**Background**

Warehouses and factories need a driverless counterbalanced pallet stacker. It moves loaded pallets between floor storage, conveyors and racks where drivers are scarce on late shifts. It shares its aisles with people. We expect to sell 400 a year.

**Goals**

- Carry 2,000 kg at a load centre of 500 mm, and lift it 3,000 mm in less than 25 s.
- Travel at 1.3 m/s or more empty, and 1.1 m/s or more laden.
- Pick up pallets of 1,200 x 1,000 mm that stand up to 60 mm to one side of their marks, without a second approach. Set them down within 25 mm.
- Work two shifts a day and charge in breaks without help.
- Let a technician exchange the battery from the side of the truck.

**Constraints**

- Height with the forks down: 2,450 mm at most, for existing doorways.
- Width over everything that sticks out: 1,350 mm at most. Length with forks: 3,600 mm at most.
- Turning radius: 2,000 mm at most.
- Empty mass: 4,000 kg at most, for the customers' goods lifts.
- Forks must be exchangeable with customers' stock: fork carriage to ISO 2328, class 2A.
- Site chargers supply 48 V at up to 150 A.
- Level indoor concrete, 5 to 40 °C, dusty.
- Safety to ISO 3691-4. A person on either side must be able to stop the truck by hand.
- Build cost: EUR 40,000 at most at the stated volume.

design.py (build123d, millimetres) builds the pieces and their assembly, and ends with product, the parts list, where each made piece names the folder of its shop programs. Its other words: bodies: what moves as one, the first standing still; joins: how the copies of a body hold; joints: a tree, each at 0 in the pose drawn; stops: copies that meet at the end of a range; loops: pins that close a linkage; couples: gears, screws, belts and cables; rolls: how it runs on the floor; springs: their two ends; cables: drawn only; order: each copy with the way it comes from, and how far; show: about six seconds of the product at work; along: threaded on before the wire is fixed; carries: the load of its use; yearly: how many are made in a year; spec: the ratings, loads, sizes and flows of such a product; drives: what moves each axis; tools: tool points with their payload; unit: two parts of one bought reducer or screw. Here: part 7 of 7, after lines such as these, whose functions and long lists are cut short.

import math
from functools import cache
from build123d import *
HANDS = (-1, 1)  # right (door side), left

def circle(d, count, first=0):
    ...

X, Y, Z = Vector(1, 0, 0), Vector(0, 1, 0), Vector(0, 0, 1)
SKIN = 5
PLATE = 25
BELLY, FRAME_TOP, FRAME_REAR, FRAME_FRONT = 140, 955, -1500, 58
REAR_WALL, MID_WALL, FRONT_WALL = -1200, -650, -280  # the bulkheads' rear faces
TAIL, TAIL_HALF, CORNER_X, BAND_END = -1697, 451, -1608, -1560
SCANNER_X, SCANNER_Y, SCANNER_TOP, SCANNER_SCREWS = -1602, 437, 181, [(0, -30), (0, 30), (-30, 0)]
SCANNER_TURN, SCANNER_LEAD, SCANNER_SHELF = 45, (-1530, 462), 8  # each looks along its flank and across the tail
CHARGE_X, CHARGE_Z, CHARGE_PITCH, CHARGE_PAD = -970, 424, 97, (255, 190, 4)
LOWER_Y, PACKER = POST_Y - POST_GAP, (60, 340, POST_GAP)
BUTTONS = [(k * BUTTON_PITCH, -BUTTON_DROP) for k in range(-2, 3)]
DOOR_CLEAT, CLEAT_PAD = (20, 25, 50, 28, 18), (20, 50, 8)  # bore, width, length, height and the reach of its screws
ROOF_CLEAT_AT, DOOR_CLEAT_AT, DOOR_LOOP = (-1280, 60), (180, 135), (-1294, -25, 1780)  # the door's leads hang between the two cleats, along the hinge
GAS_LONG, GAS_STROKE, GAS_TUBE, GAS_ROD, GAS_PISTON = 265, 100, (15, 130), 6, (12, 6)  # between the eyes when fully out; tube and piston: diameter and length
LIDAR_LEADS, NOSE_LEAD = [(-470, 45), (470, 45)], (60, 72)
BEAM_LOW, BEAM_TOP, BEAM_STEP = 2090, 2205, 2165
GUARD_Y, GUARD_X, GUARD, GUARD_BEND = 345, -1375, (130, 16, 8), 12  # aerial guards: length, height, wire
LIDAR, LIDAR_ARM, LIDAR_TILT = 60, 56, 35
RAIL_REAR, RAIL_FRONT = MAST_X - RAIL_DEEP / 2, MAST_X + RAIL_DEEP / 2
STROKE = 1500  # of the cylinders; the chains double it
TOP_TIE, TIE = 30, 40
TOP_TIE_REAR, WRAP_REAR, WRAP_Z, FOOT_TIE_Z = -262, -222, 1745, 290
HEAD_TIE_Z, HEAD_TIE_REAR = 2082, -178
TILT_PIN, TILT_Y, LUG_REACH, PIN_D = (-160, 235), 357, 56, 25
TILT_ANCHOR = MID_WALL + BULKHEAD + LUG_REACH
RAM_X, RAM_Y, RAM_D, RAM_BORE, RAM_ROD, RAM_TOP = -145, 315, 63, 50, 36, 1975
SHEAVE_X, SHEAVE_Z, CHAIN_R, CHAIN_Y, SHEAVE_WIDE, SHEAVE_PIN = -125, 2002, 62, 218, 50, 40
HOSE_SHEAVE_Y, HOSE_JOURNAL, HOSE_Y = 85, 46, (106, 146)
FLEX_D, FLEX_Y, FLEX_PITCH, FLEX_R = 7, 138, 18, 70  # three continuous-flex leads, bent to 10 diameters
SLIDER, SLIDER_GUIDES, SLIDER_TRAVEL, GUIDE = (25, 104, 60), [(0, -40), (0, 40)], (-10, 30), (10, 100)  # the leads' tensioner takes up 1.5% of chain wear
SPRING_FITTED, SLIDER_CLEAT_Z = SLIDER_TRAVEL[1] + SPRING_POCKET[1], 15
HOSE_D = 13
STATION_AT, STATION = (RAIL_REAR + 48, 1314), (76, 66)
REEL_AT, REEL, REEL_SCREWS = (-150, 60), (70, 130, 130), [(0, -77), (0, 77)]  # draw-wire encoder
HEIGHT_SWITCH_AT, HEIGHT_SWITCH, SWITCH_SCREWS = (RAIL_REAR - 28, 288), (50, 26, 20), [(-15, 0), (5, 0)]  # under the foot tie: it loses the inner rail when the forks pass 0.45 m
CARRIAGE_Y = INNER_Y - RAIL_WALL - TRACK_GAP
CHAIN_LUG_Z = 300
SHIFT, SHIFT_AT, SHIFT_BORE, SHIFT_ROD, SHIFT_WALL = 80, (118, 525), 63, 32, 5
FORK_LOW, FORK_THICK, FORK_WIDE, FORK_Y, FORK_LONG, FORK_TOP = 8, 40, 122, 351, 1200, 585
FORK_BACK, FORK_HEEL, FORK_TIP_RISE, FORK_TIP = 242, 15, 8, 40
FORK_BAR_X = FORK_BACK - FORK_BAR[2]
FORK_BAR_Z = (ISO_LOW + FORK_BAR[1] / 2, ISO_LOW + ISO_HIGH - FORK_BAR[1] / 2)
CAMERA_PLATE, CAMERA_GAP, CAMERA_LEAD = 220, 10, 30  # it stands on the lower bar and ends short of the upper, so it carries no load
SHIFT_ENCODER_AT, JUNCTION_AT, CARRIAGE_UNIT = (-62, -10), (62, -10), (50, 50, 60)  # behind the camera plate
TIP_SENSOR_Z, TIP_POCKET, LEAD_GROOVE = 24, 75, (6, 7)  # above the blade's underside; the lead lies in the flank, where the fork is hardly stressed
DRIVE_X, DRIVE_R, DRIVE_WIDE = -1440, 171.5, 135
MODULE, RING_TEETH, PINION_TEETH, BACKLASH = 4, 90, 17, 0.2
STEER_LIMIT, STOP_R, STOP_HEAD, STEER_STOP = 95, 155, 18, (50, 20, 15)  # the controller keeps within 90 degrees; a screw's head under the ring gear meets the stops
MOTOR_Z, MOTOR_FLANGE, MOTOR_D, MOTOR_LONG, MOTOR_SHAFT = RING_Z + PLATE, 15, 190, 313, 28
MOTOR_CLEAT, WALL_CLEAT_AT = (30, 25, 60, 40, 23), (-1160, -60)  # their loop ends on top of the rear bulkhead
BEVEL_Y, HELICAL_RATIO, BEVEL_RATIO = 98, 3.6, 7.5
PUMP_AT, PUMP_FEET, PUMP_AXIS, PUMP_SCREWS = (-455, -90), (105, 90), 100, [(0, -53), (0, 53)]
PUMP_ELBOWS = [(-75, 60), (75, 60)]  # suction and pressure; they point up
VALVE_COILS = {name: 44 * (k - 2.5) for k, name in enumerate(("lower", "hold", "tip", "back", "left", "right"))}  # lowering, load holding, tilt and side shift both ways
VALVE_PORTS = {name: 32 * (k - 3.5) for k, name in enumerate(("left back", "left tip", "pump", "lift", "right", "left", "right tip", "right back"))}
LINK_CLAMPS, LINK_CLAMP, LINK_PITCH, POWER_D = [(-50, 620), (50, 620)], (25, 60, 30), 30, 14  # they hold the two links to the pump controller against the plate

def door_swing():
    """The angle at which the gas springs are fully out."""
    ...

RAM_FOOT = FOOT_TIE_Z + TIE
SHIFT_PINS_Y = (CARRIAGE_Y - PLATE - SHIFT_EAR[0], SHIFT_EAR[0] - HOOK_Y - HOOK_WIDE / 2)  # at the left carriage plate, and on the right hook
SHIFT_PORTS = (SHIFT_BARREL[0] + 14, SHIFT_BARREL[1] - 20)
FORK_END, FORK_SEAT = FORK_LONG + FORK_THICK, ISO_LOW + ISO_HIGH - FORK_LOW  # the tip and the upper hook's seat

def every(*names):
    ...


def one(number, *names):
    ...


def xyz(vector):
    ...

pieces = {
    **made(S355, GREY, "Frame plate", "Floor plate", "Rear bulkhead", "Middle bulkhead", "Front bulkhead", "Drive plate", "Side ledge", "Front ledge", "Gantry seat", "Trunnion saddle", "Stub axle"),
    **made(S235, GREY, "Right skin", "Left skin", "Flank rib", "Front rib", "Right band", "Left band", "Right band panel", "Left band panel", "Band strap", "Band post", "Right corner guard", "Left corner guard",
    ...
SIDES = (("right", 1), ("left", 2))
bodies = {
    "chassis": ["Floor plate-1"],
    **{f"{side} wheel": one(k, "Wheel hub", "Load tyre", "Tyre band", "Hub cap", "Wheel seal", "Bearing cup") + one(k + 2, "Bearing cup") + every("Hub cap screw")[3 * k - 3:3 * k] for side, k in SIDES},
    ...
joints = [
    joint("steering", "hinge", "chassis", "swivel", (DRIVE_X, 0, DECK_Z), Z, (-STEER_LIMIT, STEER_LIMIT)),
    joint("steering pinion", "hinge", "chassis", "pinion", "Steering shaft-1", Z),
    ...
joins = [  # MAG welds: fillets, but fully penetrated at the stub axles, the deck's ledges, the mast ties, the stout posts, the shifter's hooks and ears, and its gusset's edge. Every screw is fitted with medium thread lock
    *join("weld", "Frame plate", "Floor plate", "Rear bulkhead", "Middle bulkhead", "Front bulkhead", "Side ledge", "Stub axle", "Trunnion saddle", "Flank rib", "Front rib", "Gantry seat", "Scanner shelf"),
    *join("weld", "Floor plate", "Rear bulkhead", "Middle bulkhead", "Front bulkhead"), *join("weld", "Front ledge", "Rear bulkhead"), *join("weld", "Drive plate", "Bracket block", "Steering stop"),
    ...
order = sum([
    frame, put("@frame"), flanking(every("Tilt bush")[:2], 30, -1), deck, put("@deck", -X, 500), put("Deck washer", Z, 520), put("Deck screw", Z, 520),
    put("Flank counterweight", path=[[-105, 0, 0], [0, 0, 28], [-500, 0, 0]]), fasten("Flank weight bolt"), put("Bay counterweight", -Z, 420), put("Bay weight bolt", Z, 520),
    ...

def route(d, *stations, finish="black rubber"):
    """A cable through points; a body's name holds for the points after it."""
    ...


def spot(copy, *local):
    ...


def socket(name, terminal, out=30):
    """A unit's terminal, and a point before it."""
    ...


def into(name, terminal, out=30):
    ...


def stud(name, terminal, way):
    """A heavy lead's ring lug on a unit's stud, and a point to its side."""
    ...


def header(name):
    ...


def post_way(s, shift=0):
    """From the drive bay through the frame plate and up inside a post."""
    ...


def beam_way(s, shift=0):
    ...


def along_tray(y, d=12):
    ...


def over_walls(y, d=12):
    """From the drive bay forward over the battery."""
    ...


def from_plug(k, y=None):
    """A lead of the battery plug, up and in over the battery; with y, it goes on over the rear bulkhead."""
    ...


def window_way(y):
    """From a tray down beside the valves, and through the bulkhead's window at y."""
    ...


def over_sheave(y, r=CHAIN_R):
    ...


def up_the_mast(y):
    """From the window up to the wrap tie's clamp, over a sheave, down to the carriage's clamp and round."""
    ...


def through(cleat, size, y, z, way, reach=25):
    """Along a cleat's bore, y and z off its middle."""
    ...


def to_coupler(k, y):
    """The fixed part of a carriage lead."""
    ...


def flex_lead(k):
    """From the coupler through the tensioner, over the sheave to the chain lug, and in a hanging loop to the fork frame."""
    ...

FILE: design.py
def to_door(k):
    """Up to the roof's cleat, in a loop along the hinge, and through the door's cleat."""
    y, z = [(0, 0), *circle(13, 7)][k]
    return [(-1300, 140 + y, 1740), (-1288, 130 + y, 1850 + z), *through("Door cleat-1", DOOR_CLEAT, y, z, -1, 30), Vector(DOOR_LOOP) + Vector(y, 0, z), "door", spot("Door cleat-2", -85, y + 12, z + 42),
            *through("Door cleat-2", DOOR_CLEAT, y, z, 1, 30)]


def to_button(number, k):
    u, v = BUTTONS[number - 1]
    return [*to_door(k), *[spot("Screen-1", *point) for point in ((240, 70, -30), (200, -70, -55), (u + 35, v + 45, -78))], *[spot(f"Button contacts-{number}", 0, 0, z) for z in (-68, -47)]]


def to_swivel(k):
    """Through the bulkhead's cleat, in a level loop, and through the cleat on the steering axis: the phases, and the thin leads between them."""
    y, z = (circle(14, 3, 90) + circle(22, 3, 30))[k]
    loop = [Vector(x, v, FRAME_TOP + high + z) for x, v, high in ((-1172 - y, 55, 22), (-1235, 125 - y, 20), (-1312 + y, 100, 15))]
    return [(-1290, -205 + y, 1000 + z), (-1205, -150 + y, 1003 + z), *through("Motor cleat-2", MOTOR_CLEAT, y, z, 1, 35), *loop, "swivel",
            spot("Motor cleat-1", 88, 22 - y, MOTOR_CLEAT[3] / 2 + z + 4), *through("Motor cleat-1", MOTOR_CLEAT, -y, z, -1, 40)]


def valve_port(name):
    return [spot("Valve block-1", VALVE_PORTS[name], v, 40) for v in (-64, -115)]


def link(k):
    """Through both cleats on the heat plate, from right to left."""
    return [spot(f"Link clamp-{number}", u, k * LINK_PITCH / 2, LINK_CLAMP[2] / 2) for number in (2, 1) for u in (22, -22)]


def gland(copy, out, case=CARRIAGE_UNIT):
    return spot(copy, case[0] / 2 - 10, 0, case[2] + 10 + out)


PHASES = (("u", -30), ("v", 0), ("w", 30))
traction_stud = lambda y: [spot("Traction motor-1", -MOTOR_D / 2 - r, y * share, MOTOR_LONG - z) for r, share, z in ((15, 0.6, -120), (50, 1, -55), (52, 1, 10), (45, 1, 65))]
to_pump = lambda terminal, x: [*stud("Pump controller", terminal, Z), (-1300, 250 - x / 2, 880), (-1265, 235 - x / 2, 985), (-1150, 205 - x / 2, 992), (-1075 - x / 2, 70, 1000), (-1050 - x / 2, -190, 1005), (-950, -305 - x / 2, 968),
                               along_tray(-305 - x / 2)[1]]
encoder_plug = lambda s: [spot("Motor encoder-1", *point) for point in ((-75, s * 22, 68), (-98, s * 22, 45), (-75, s * 8, 25), (-45, 0, 25))]
tip_groove, tip_hole = FORK_WIDE / 2 - LEAD_GROOVE[1] / 2, FORK_END - TIP_POCKET + 8
heel = FORK_THICK + FORK_HEEL
ORANGE, BLUE = "#d9620f rubber", "#24507a rubber"
cables = [
    *[route(16, "outer mast", (SHEAVE_X - CHAIN_R, y, WRAP_Z + TIE + 90), *over_sheave(y), (SHEAVE_X + CHAIN_R, y, CHAIN_LUG_Z + PLATE + 90), finish="blackened steel")
      for y in (s * CHAIN_Y + k * 8 for s in HANDS for k in HANDS)],
    # 48 V
    route(POWER_D, *from_plug(0, -153), (-1262, -153, 925), *stud("Main fuse", "in", Z)[::-1], finish=ORANGE),
    route(POWER_D, *from_plug(1, -235), (-1290, -235, 930), *stud("Traction controller", "minus", Z)[::-1]),
    route(POWER_D, *stud("Traction controller", "minus", Y), (-1293, -140, 692), (-1255, -108, 652), *link(1), (-1255, 150, 655), (-1294, 240, 680), *stud("Pump controller", "minus", (0, -1, -0.5))[::-1]),
    route(POWER_D, *stud("Main fuse", "out", -Z), (-1288, -160, 745), *stud("Contactor", "in", Z)[::-1], finish=ORANGE),
    route(POWER_D, *stud("Contactor", "out", (0, -0.4, 1)), socket("Traction controller", "plus")[0], finish=ORANGE),
    route(POWER_D, *stud("Contactor", "out", (0, 1, -1)), (-1255, -115, 606), *link(-1), (-1250, 150, 610), (-1285, 270, 640), *stud("Pump controller", "plus", (0, -1, -1))[::-1], finish=ORANGE),
    route(7, *stud("Contactor", "out", -Z), (-1290, -290, 560), *into("Branch fuses", "steering in"), finish=ORANGE),
    route(7, *socket("Branch fuses", "steering out"), (-1285, -190, 575), (-1230, -70, 560), (-1230, 70, 560), (-1285, 180, 560), *into("Steering controller", "plus"), finish=ORANGE),
    route(7, *socket("Steering controller", "minus"), (-1280, 180, 590), (-1230, 70, 675), (-1230, -70, 675), (-1300, -130, 720), *into("Traction controller", "minus")),
    *[route(d, *socket("Main fuse", "out"), (-1315, -215, 740), (-1305, -240, 590), *into("Branch fuses", f"{way} in"), finish=ORANGE) for way, d in (("converter", 7), ("key", 5))],
    route(5, *socket("Branch fuses", "converter out"), (-1290, -140, 590), (-1250, -115, 680), (-1230, -60, 700), (-1230, 70, 710), (-1280, 130, 745), *into("Converter", "plus"), finish=ORANGE),
    route(5, *socket("Converter", "minus"), (-1285, 125, 770), (-1230, 70, 770), (-1230, -70, 770), (-1300, -140, 765), *into("Traction controller", "minus")),
    *[route(12, *from_plug(k + 1), (CHARGE_X + 110 * way, 340, 838), (CHARGE_X + 110 * way, 435, 835), (CHARGE_X + 110 * way, 490, 770), *[spot(f"Cable lug-{k}", x, v, 6) for x, v in ((110, way * 70), (85, way * 12), (44, 0))])
      for k, way in ((1, 1), (2, -1))],
    *[route(12, *stud("Traction controller", phase, Z), (-1310, -320 - y, 870), *to_swivel(k), *traction_stud(-y), finish=ORANGE) for k, (phase, y) in zip((2, 0, 1), PHASES)],
    *[route(12, *to_pump(phase, x), (-500 + x, -295, 900), (-470 + x, -280, 520), spot("Pump motor-1", x, -85, PUMP_AXIS + 170), spot("Pump motor-1", x, -85, PUMP_AXIS + 118), finish=ORANGE) for phase, x in PHASES],
    route(5, *to_pump("signal", 55), (-450, -320, 900), (-430, -310, 400), spot("Pump motor-1", 0, -185, PUMP_AXIS + 20), spot("Pump motor-1", 0, -150, PUMP_AXIS)),
    *[route(8, *socket("Steering controller", terminal), (-1340, 350, 620), (DRIVE_X + x + 20, 335, 715), spot("Steering motor-1", x, 90, 215), spot("Steering motor-1", x, 56, 215)) for terminal, x in (("motor", -22), ("encoder", 22))],
    route(5, *socket("Steering controller", "home"), (-1320, 300, 600), (-1345, 180, 620), spot("Home sensor-1", 0, 0, -80), spot("Home sensor-1", 0, 0, -50)),
    route(6, *socket("Traction controller", "signal"), (-1325, -270, 900), *to_swivel(3), *encoder_plug(-1)),
    # key line, safe torque off and CAN go from controller to controller
    route(5, *socket("Branch fuses", "key out"), (-1305, -280, 620), *into("Traction controller", "key"), finish=ORANGE),
    route(5, *socket("Safety controller", "sto"), *post_way(-1, 5)[::-1], (-1345, -300, 800), *into("Traction controller", "sto")),
    *[route(d, *socket("Traction controller", terminal), (-1300, -140, z), (-1230, -70, z), (-1230, 70, z), (-1295, 140, z), *into("Pump controller", terminal), finish=colour)
      for terminal, d, z, colour in (("key", 5, 735, ORANGE), ("sto", 5, 745, "black rubber"), ("can", 6, 755, BLUE))],
    *[route(d, *socket("Pump controller", terminal), *into("Steering controller", terminal), finish=colour) for terminal, d, colour in (("key", 5, ORANGE), ("sto", 5, "black rubber"), ("can", 6, BLUE))],
    route(6, *socket("Computer", "can"), *post_way(1, -5)[::-1], (-1345, 310, 800), *into("Pump controller", "can"), finish=BLUE),
    route(6, *socket("Traction controller", "can"), (-1305, -260, 930), *from_plug(4, -250)[::-1], finish=BLUE),
    # 24 V and I/O
    route(5, *from_plug(4, -258), (-1300, -280, 965), *post_way(-1), (-1290, -200, 1590), (-1300, 90, 1600), *to_button(1, 0)),  # the key
    route(8, *socket("Converter", "out"), (-1275, 110, 860), (-1232, 30, 905), (-1232, -60, 915), (-1300, -200, 925), *post_way(-1, -5), (-1300, -200, 1740), *into("Control fuses", "in", 50)),
    *[route(6, *socket("Control fuses", fuse, 50), (-1300, y, 1720), *into(name, "supply", out)) for fuse, name, y, out in (("computer", "Computer", 160, 40), ("safety", "Safety controller", 65, 22), ("switch", "Network switch", -35, 60))],
    route(6, *socket("Control fuses", "board", 50), (-1280, -200, 1700), *header("supply")),
    route(6, *socket("Control fuses", "screen", 50), (-1295, 135, 1700), *to_door(1), *[spot("Screen-1", *point) for point in ((235, 85, -35), (150, 45, -68), (55, 30, -68), (40, 30, -40))]),
    route(6, *socket("Network switch", "screen"), (-1305, 0, 1665), *to_door(4), *[spot("Screen-1", *point) for point in ((235, 70, -35), (180, -25, -65), (105, -55, -68), (90, -60, -40))], finish=BLUE),
    *[route(d, *start, *post_way(-1, 5)[::-1], (-1330, -220, 800), *into("Contactor", terminal)) for d, start, terminal in ((6, header("contactor")[::-1], "coil"), (4, socket("Safety controller", "mirror"), "mirror"))],
    route(6, *header("brake")[::-1], *post_way(-1)[::-1], (-1345, -285, 950), *to_swivel(4), *[spot("Brake-1", *point) for point in ((-75, 35, 135), (-70, 95, 95), (-15, 112, 55), (0, 82, 45))]),
    *[route(4, *header(coil)[::-1], *post_way(-1, u / 22)[::-1], *over_walls(-362 - u / 10, 4), (-400, -200 - u / 4, 965), (-325, -u, 935), spot("Valve block-1", u, 115, 40)) for coil, u in VALVE_COILS.items()],
    route(5, *header("fan")[::-1], *post_way(-1)[::-1], (-1450, -330, 620), spot("Fan-1", 85, -30, 45), spot("Fan-1", 60, -30, 30)),
    route(5, *header("sounder")[::-1], (-1300, 0, 1575), *post_way(1)[::-1], (-1345, 250, 700), *into("Sounder", "in")),
    *[route(5, *header("lights")[::-1], *[(-1300, y, 1585) for y in (-150, 250)][:1 + s], (-1295, s * 430, 1660), *[spot(f"Light strip-{k}", 0, 0, -SKIN - z) for z in (35, 10)]) for k, s in zip((1, 2), HANDS)],
    *[route(5, *socket(name, "handset"), *[spot("Handset contacts-1", u, 0, z) for z in (-75, -47)]) for name, u in (("Computer", -5), ("Safety controller", 5))],
    *[route(6, *socket("Computer", "mast"), *post_way(1, 5)[::-1], *over_walls(y, 6), *tail, finish=BLUE) for y, tail in (
        (360, [*window_way(55), *[spot("Height encoder-1", -REEL[0] / 2 - out, 0, 90) for out in (25, 0)]]), (370, [*window_way(155), (-200, 185, 410), *[gland("Tilt sensor-1", out, (44, 50, 28)) for out in (25, 0)]]),
        (350, [(-480, 300, 950), (-390, 100, 925), (-385, -200, 860), (-350, -240, 795), *[spot("Pressure sensor-1", 0, 0, z) for z in (80, 58)]]))],
    route(1, "outer mast", gland("Height encoder-1", 0, REEL), "inner mast", (REEL_AT[0] + REEL[0] / 2 - 10, REEL_AT[1], HEAD_TIE_Z), finish="steel"),  # the measuring wire: 1.6 m out with the forks down, 3.1 m at full lift
    *[route(6, *socket(name, "lan", out), *into("Network switch", port, reach), finish=BLUE) for name, out, port, reach in (("Computer", 50, "computer", 80), ("Safety controller", 30, "safety", 70), ("Radio", 45, "radio", 35))],
    route(6, *socket("Computer", "can"), (-1300, 0, 1580), *header("can"), finish=BLUE),
    *[route(4, *header("buttons")[::-1], (-1285, -170, 1700), (-1305, 60, 1690), *to_button(number, k)) for number, k in ((1, 2), (3, 3), (5, 5))],
    # stop circuit
    *[route(4, *socket("Safety controller", name, 25), *to_button(number, k)) for name, number, k in (("mode", 2, 6), ("reset", 4, 7))],
    route(6, *socket("Safety controller", "steering"), *post_way(1)[::-1], (-1420, 345, 780), (-1550, 300, 620), *[spot("Steering encoder-1", 0, v, 55) for v in (80, 48)]),
    route(5, *socket("Safety controller", "height"), *post_way(1)[::-1], *over_walls(376, 5), *window_way(95), (-232, 150, 385), (-236, 235, 310), *[spot("Height switch-1", -HEIGHT_SWITCH[0] / 2 - out, 0, HEIGHT_SWITCH[2] / 2) for out in (45, 12)]),
    *[route(6, *socket("Safety controller", name), (-1280, -170, 1595 - 10 * k), *header(name)) for k, name in enumerate(("stop 1", "stop 2"))],
    *[route(5, spot(f"Stop contacts-{k}", 15, 0, -30), *[spot(f"Lead bush-{k}", 0, 0, z) for z in (6, -18)], (-1268, s * LOWER_Y, 1380), *post_way(s)[-2:], *into("Safety controller", f"post {k}")) for k, s in zip((1, 2), HANDS)],
    *[route(5, *socket("Safety controller", f"mast {k}"), *post_way(s)[::-1], *over_walls(s * 381, 5), *window_way(s * 150), (-225, s * 230, 450), (-185, s * 380, 560), (RAIL_REAR - 5, s * 385, 700), (RAIL_REAR - 5, s * 385, 1290),
            (RAIL_REAR - 7, s * 404, 1312), spot(f"Stop station-{k}", -STATION[0] / 2, 0, 10)) for k, s in zip((1, 2), HANDS)],
    *[route(7, *socket("Safety controller", f"scanner {k}"), *post_way(s)[::-1], (-1470, s * 370, 700), (-1520, s * 430, 560), *[(SCANNER_LEAD[0], s * SCANNER_LEAD[1], z) for z in (400, SCANNER_TOP + 4)],
            (-1524, s * 445, 158), *[spot(f"Scanner-{k}", 60, s * v, -20) for v in (38, 18)]) for k, s in zip((1, 2), HANDS)],
    route(6, *socket("Safety controller", "encoder"), *post_way(-1, -5)[::-1], (-1350, -280, 950), *to_swivel(5), *encoder_plug(1)),
    # perception and radio
    *[route(6, spot(f"Camera body-{k}", 0, 0, -52), spot(f"Camera body-{k}", 0, 0, -75), *beam_way(s, -6), *into("Network switch", f"camera {k}", 60), finish=BLUE) for k, s in ((1, -1), (2, -1), (3, 1))],
    route(6, spot("Lidar-1", -LIDAR / 2, 0, 0), *[spot("Nose floor-1", *point) for point in ((22, 12, -24), (18, 42, -26), (42, 68, -26))], *[spot("Nose floor-1", *NOSE_LEAD, z) for z in (-10, 4, 25)], *beam_way(1), *into("Network switch", "lidar 1", 70), finish=BLUE),
    *[route(6, spot(f"Lidar-{k}", -LIDAR / 2, 0, 0), *[spot(f"Beam bush-{k - 1}", 0, 0, z) for z in (20, 0, -25)], *beam_way(s, 6), *into("Network switch", f"lidar {k}", 70), finish=BLUE) for k, s in zip((2, 3), HANDS)],
    *[route(5, *[spot(f"Aerial-{k}", 0, 0, z) for z in (0, -25)], *beam_way(s)[:-1], *[(-1295, 0, 1850)][:k - 1], *into("Radio", f"aerial {k}", 45)) for k, s in zip((1, 2), HANDS)],
    # the carriage's three leads
    route(FLEX_D, *socket("Computer", "mast"), *to_coupler(0, 315), finish=BLUE),
    route(FLEX_D, *socket("Safety controller", "carriage"), *to_coupler(1, 326)),
    route(FLEX_D, *socket("Network switch", "pallet", 70), (-1300, 100, 1570), *to_coupler(2, 337), finish=BLUE),
    route(FLEX_D, *flex_lead(0), (105, -36, 326), (80, -68, 305), *[gland("Shift encoder-1", out) for out in (22, 0)]),
    route(FLEX_D, *flex_lead(1), (90, 12, 329), (76, 42, 305), *[gland("Junction box-1", out) for out in (22, 0)]),
    route(FLEX_D, *flex_lead(2), (102, -8, 322), *[spot("Camera plate-1", 0, CAMERA_LEAD, z) for z in (-40, 10)], spot("Pallet camera-1", 0, 16, 22)),
    route(1, "fork frame", spot("Shift encoder-1", 0, -CARRIAGE_UNIT[1] / 2, 50), "carriage", (FORK_BAR_X - 50, PLATE - CARRIAGE_Y, sum(FORK_BAR_Z) / 2 + SHIFT_ENCODER_AT[1]), finish="steel"),  # its measuring wire
    *[route(3, "fork frame", *[spot(f"Load sensor-{k}", 0, 0, z) for z in (-50, -60)], (128, s * 47, 95), (128, s * 48, 160), (112, 55 + s * 10, 238),
            *[spot("Junction box-1", -12, s * 10, CARRIAGE_UNIT[2] + out) for out in (12, 0)])
      for k, s in zip((1, 2), HANDS)],
    *[route(3, "fork frame", spot("Junction box-1", -10, s * CARRIAGE_UNIT[1] / 2, 30), *[(164, 14, 295), (168, -5, 330), (174, -95, 318)] * (s < 0), (178, s * 125, 290), (182, s * 215, 280), (FORK_BAR_X + 22, s * 250, 270),
            *[spot(f"Fork-{k}", *point) for point in ((-12, tip_groove + 5, 250), (10, tip_groove + 9, 235), (TIP_SENSOR_Z, tip_groove + 5, 215), (TIP_SENSOR_Z, tip_groove, 190), (TIP_SENSOR_Z, tip_groove, heel), (33, tip_groove, 33), (heel, tip_groove, TIP_SENSOR_Z),
                                                      (tip_hole - 10, tip_groove, TIP_SENSOR_Z), (tip_hole, tip_groove - 12, TIP_SENSOR_Z), (tip_hole, 12, TIP_SENSOR_Z), (tip_hole + 12, 0, TIP_SENSOR_Z))],
            spot(f"Tip sensor-{k}", 0, 0, -35)) for k, s in zip((1, 2), HANDS)],
    # hoses and tubes
    route(25, *[spot("Oil tank-1", 140, v, 95) for v in (-155, -205)], *[spot("Gear pump-1", PUMP_ELBOWS[0][0], v, PUMP_ELBOWS[0][1]) for v in (-110, -60)]),
    route(19, *[spot("Gear pump-1", PUMP_ELBOWS[1][0], v, PUMP_ELBOWS[1][1]) for v in (-60, -115)], (-350, 85, 520), *valve_port("pump")[::-1]),
    route(19, *[spot("Valve block-1", u, 0, 40) for u in (-156, -210)], (-355, 290, 798), (-428, 320, 835), (-500, 290, 872), *[spot("Oil tank-1", u, 160, 95) for u in (220, 170)]),
    route(19, *valve_port("lift"), (-295, -5, 590), (FRONT_WALL + 35, -38, 545), "outer mast", (-195, -65, 500), *[gland("Flow splitter-1", out) for out in (45, 0)]),
    *[route(12, "outer mast", spot("Flow splitter-1", -12, s * 25, 24), (-200, s * 235, RAM_FOOT + 24), *[spot(f"Lift cylinder-{k}", -RAM_D / 2 - 6, -s * v, 24) for v in (35, 13)], finish="zinc steel") for k, s in zip((1, 2), HANDS)],
    *[route(12, *valve_port(f"{side} {way}"), (-345, s * 200, z), (TILT_ANCHOR + x, s * (TILT_Y - 15), 390), f"{side} tilt cylinder", *[spot(f"Tilt cylinder-{k}", x, 0, out) for out in (85, 42)])
      for side, k in SIDES for s in [HANDS[k - 1]] for way, x, z in (("back", 105, 560), ("tip", 255, 520))],
    *[route(HOSE_D, *valve_port(way), (-315, 50 - y, 510), (FRONT_WALL + 15, 10 - y, 445), "outer mast", *up_the_mast(-y), (17, -y, 260), (30, (port - y) / 2, 380), (5, port, 480), *[spot("Shift cylinder-1", -SHIFT_BORE / 2 - out, 0, z) for out in (55, 17)])
      for way, y, z in zip(("right", "left"), HOSE_Y, SHIFT_PORTS) for port in [SHIFT_PINS_Y[0] - z]],
]

product = {
    "name": "Driverless counterbalanced stacker, 2000 kg",
    "yearly": 400,
    "pieces": pieces,
    "bodies": bodies,
    "joins": joins,
    "joints": joints,
    "stops": [{"joint": name, "at": at, "between": one(1, *pair)} for name, span, pair in (("lift", (0, STROKE), ("Lift rod", "Lift cylinder")), ("shift rod", (-SHIFT, SHIFT), ("Shift rod", "Shift cylinder"))) for at in span]
    + [{"joint": "steering", "at": s * STEER_LIMIT, "between": ["Steering stop screw-1", stop]} for s, stop in zip(HANDS, every("Steering stop"))]
    + [{"joint": name, "at": at, "between": one(1, *pair)} for name, at, pair in (("lead tensioner", SLIDER_TRAVEL[0], ("Lead slider", "Slider guide")), ("lead tensioner", SLIDER_TRAVEL[1], ("Lead slider", "Wrap tie")),
                                                                                 ("box door", 0, ("Box door", "Screw tab")), ("box door", door_swing(), ("Gas spring rod", "Gas spring tube")))],
    "springs": [{"copy": copy, "from": ["lead slider", xyz(spot(copy, 0, 0, 0))], "to": ["outer mast", xyz(spot(copy, 0, 0, SPRING_FITTED))]} for copy in every("Slider spring")],
    "loops": [{"between": [f"{side} tilt rod", "outer mast"], "at": [TILT_PIN[0], HANDS[k - 1] * TILT_Y, TILT_PIN[1]], "axis": [0, 1, 0]} for side, k in SIDES]
    + [{"between": ["shift rod", "fork frame"], "at": [SHIFT_AT[0], SHIFT_PINS_Y[1], SHIFT_AT[1]], "axis": [1, 0, 0]}]
    + [{"between": [f"{side} gas rod", "door"], "at": xyz(spot(f"Gas spring rod-{k}", GAS_LONG, 0, 0)), "axis": [0, 1, 0]} for side, k in SIDES],
    "couples": [
        {"follows": "steering pinion", "drive": "steering", "ratio": -RING_TEETH / PINION_TEETH, "between": ["Steering pinion-1", "Ring gear-1"]},
        {"follows": "encoder pinion", "drive": "steering", "ratio": -RING_TEETH / PINION_TEETH, "between": ["Encoder pinion-1", "Ring gear-1"]},
        {"follows": "layshaft", "drive": "traction", "ratio": BEVEL_RATIO, "between": ["Gearbox layshaft-1", "Gearbox output-1"], "unit": True},
        {"follows": "traction rotor", "drive": "layshaft", "ratio": -HELICAL_RATIO, "between": ["Gearbox pinion-1", "Gearbox layshaft-1"], "unit": True},
        {"follows": "carriage", "drive": "lift", "ratio": 1, "cable": True},
    ],
    "rolls": {"along": [1, 0, 0], "wheels": [["traction", "Drive tyre-1"], ["right wheel", "Load tyre-1"], ["left wheel", "Load tyre-2"]], "driven_by": "traction"},
    "drives": [
        {"joint": "traction", "by": ["Traction motor-1", "Traction rotor-1"], "rated": 540, "peak": 1400, "speed": 500, "brake": True},  # 21 N m x 27; 1.5 m/s empty. The safety controller allows 1.3 m/s laden, and 0.3 with the forks first
        {"joint": "steering", "by": ["Steering motor-1", "Steering shaft-1"], "rated": 500, "peak": 850, "speed": 45},  # 2.4 N m x 45 x 90 / 17; the peak is what the reducer's keyed shaft bears
        {"joint": "lift", "by": ["Lift cylinder-1", "Lift rod-1"], "rated": 55000, "peak": 70000, "speed": 75, "brake": True},  # two cylinders at 140 bar and at the relief's 180, held by a seated valve; the forks rise at 150 mm/s and are lowered at 250
        {"joint": "tilt", "by": ["Tilt cylinder-1", "Tilt rod-1"], "rated": 29000, "peak": 37000, "speed": 1.5, "brake": True},  # two cylinders pulling, 780 below the trunnions
        {"joint": "side shift", "by": ["Shift cylinder-1", "Shift rod-1"], "rated": 28000, "peak": 28000, "speed": 50},  # pulling, at its own relief's 120 bar; at rated load the greased strips carry 115 kN and take 12 to 17 kN to slide
    ],
    "tools": [{"on": "Upper fork bar-1", "at": [FORK_BACK + FORK_THICK + 500, 0, FORK_LOW + FORK_THICK], "payload_kg": 2000}],
    "carries": [{"on": every("Fork"), "newtons": 19620}],
    "cables": cables,
    "order": order,
    "show": [
        {"move": {"traction": 200}, "seconds": 1},
        {"move": {"lift": 100}, "seconds": 0.5},
        {"move": {"tilt": -4, "side shift": 70}, "seconds": 0.7},
        {"move": {"lift": STROKE}, "seconds": 1.6},
        {"move": {"tilt": 0, "side shift": 0}, "seconds": 0.6},
        {"move": {"lift": 100, "traction": 0}, "seconds": 1.4},
        {"move": {"steering": 90}, "seconds": 0.6},
        {"move": {"steering": 0, "lift": 0}, "seconds": 0.6},
    ],
    "spec": {"size": [FORK_BACK + FORK_THICK + FORK_LONG - TAIL, None, BEAM_TOP + GUARD[1] + GUARD[2] / 2], "volts": 48, "watts": 11000,
             "grams": 3500000},
}
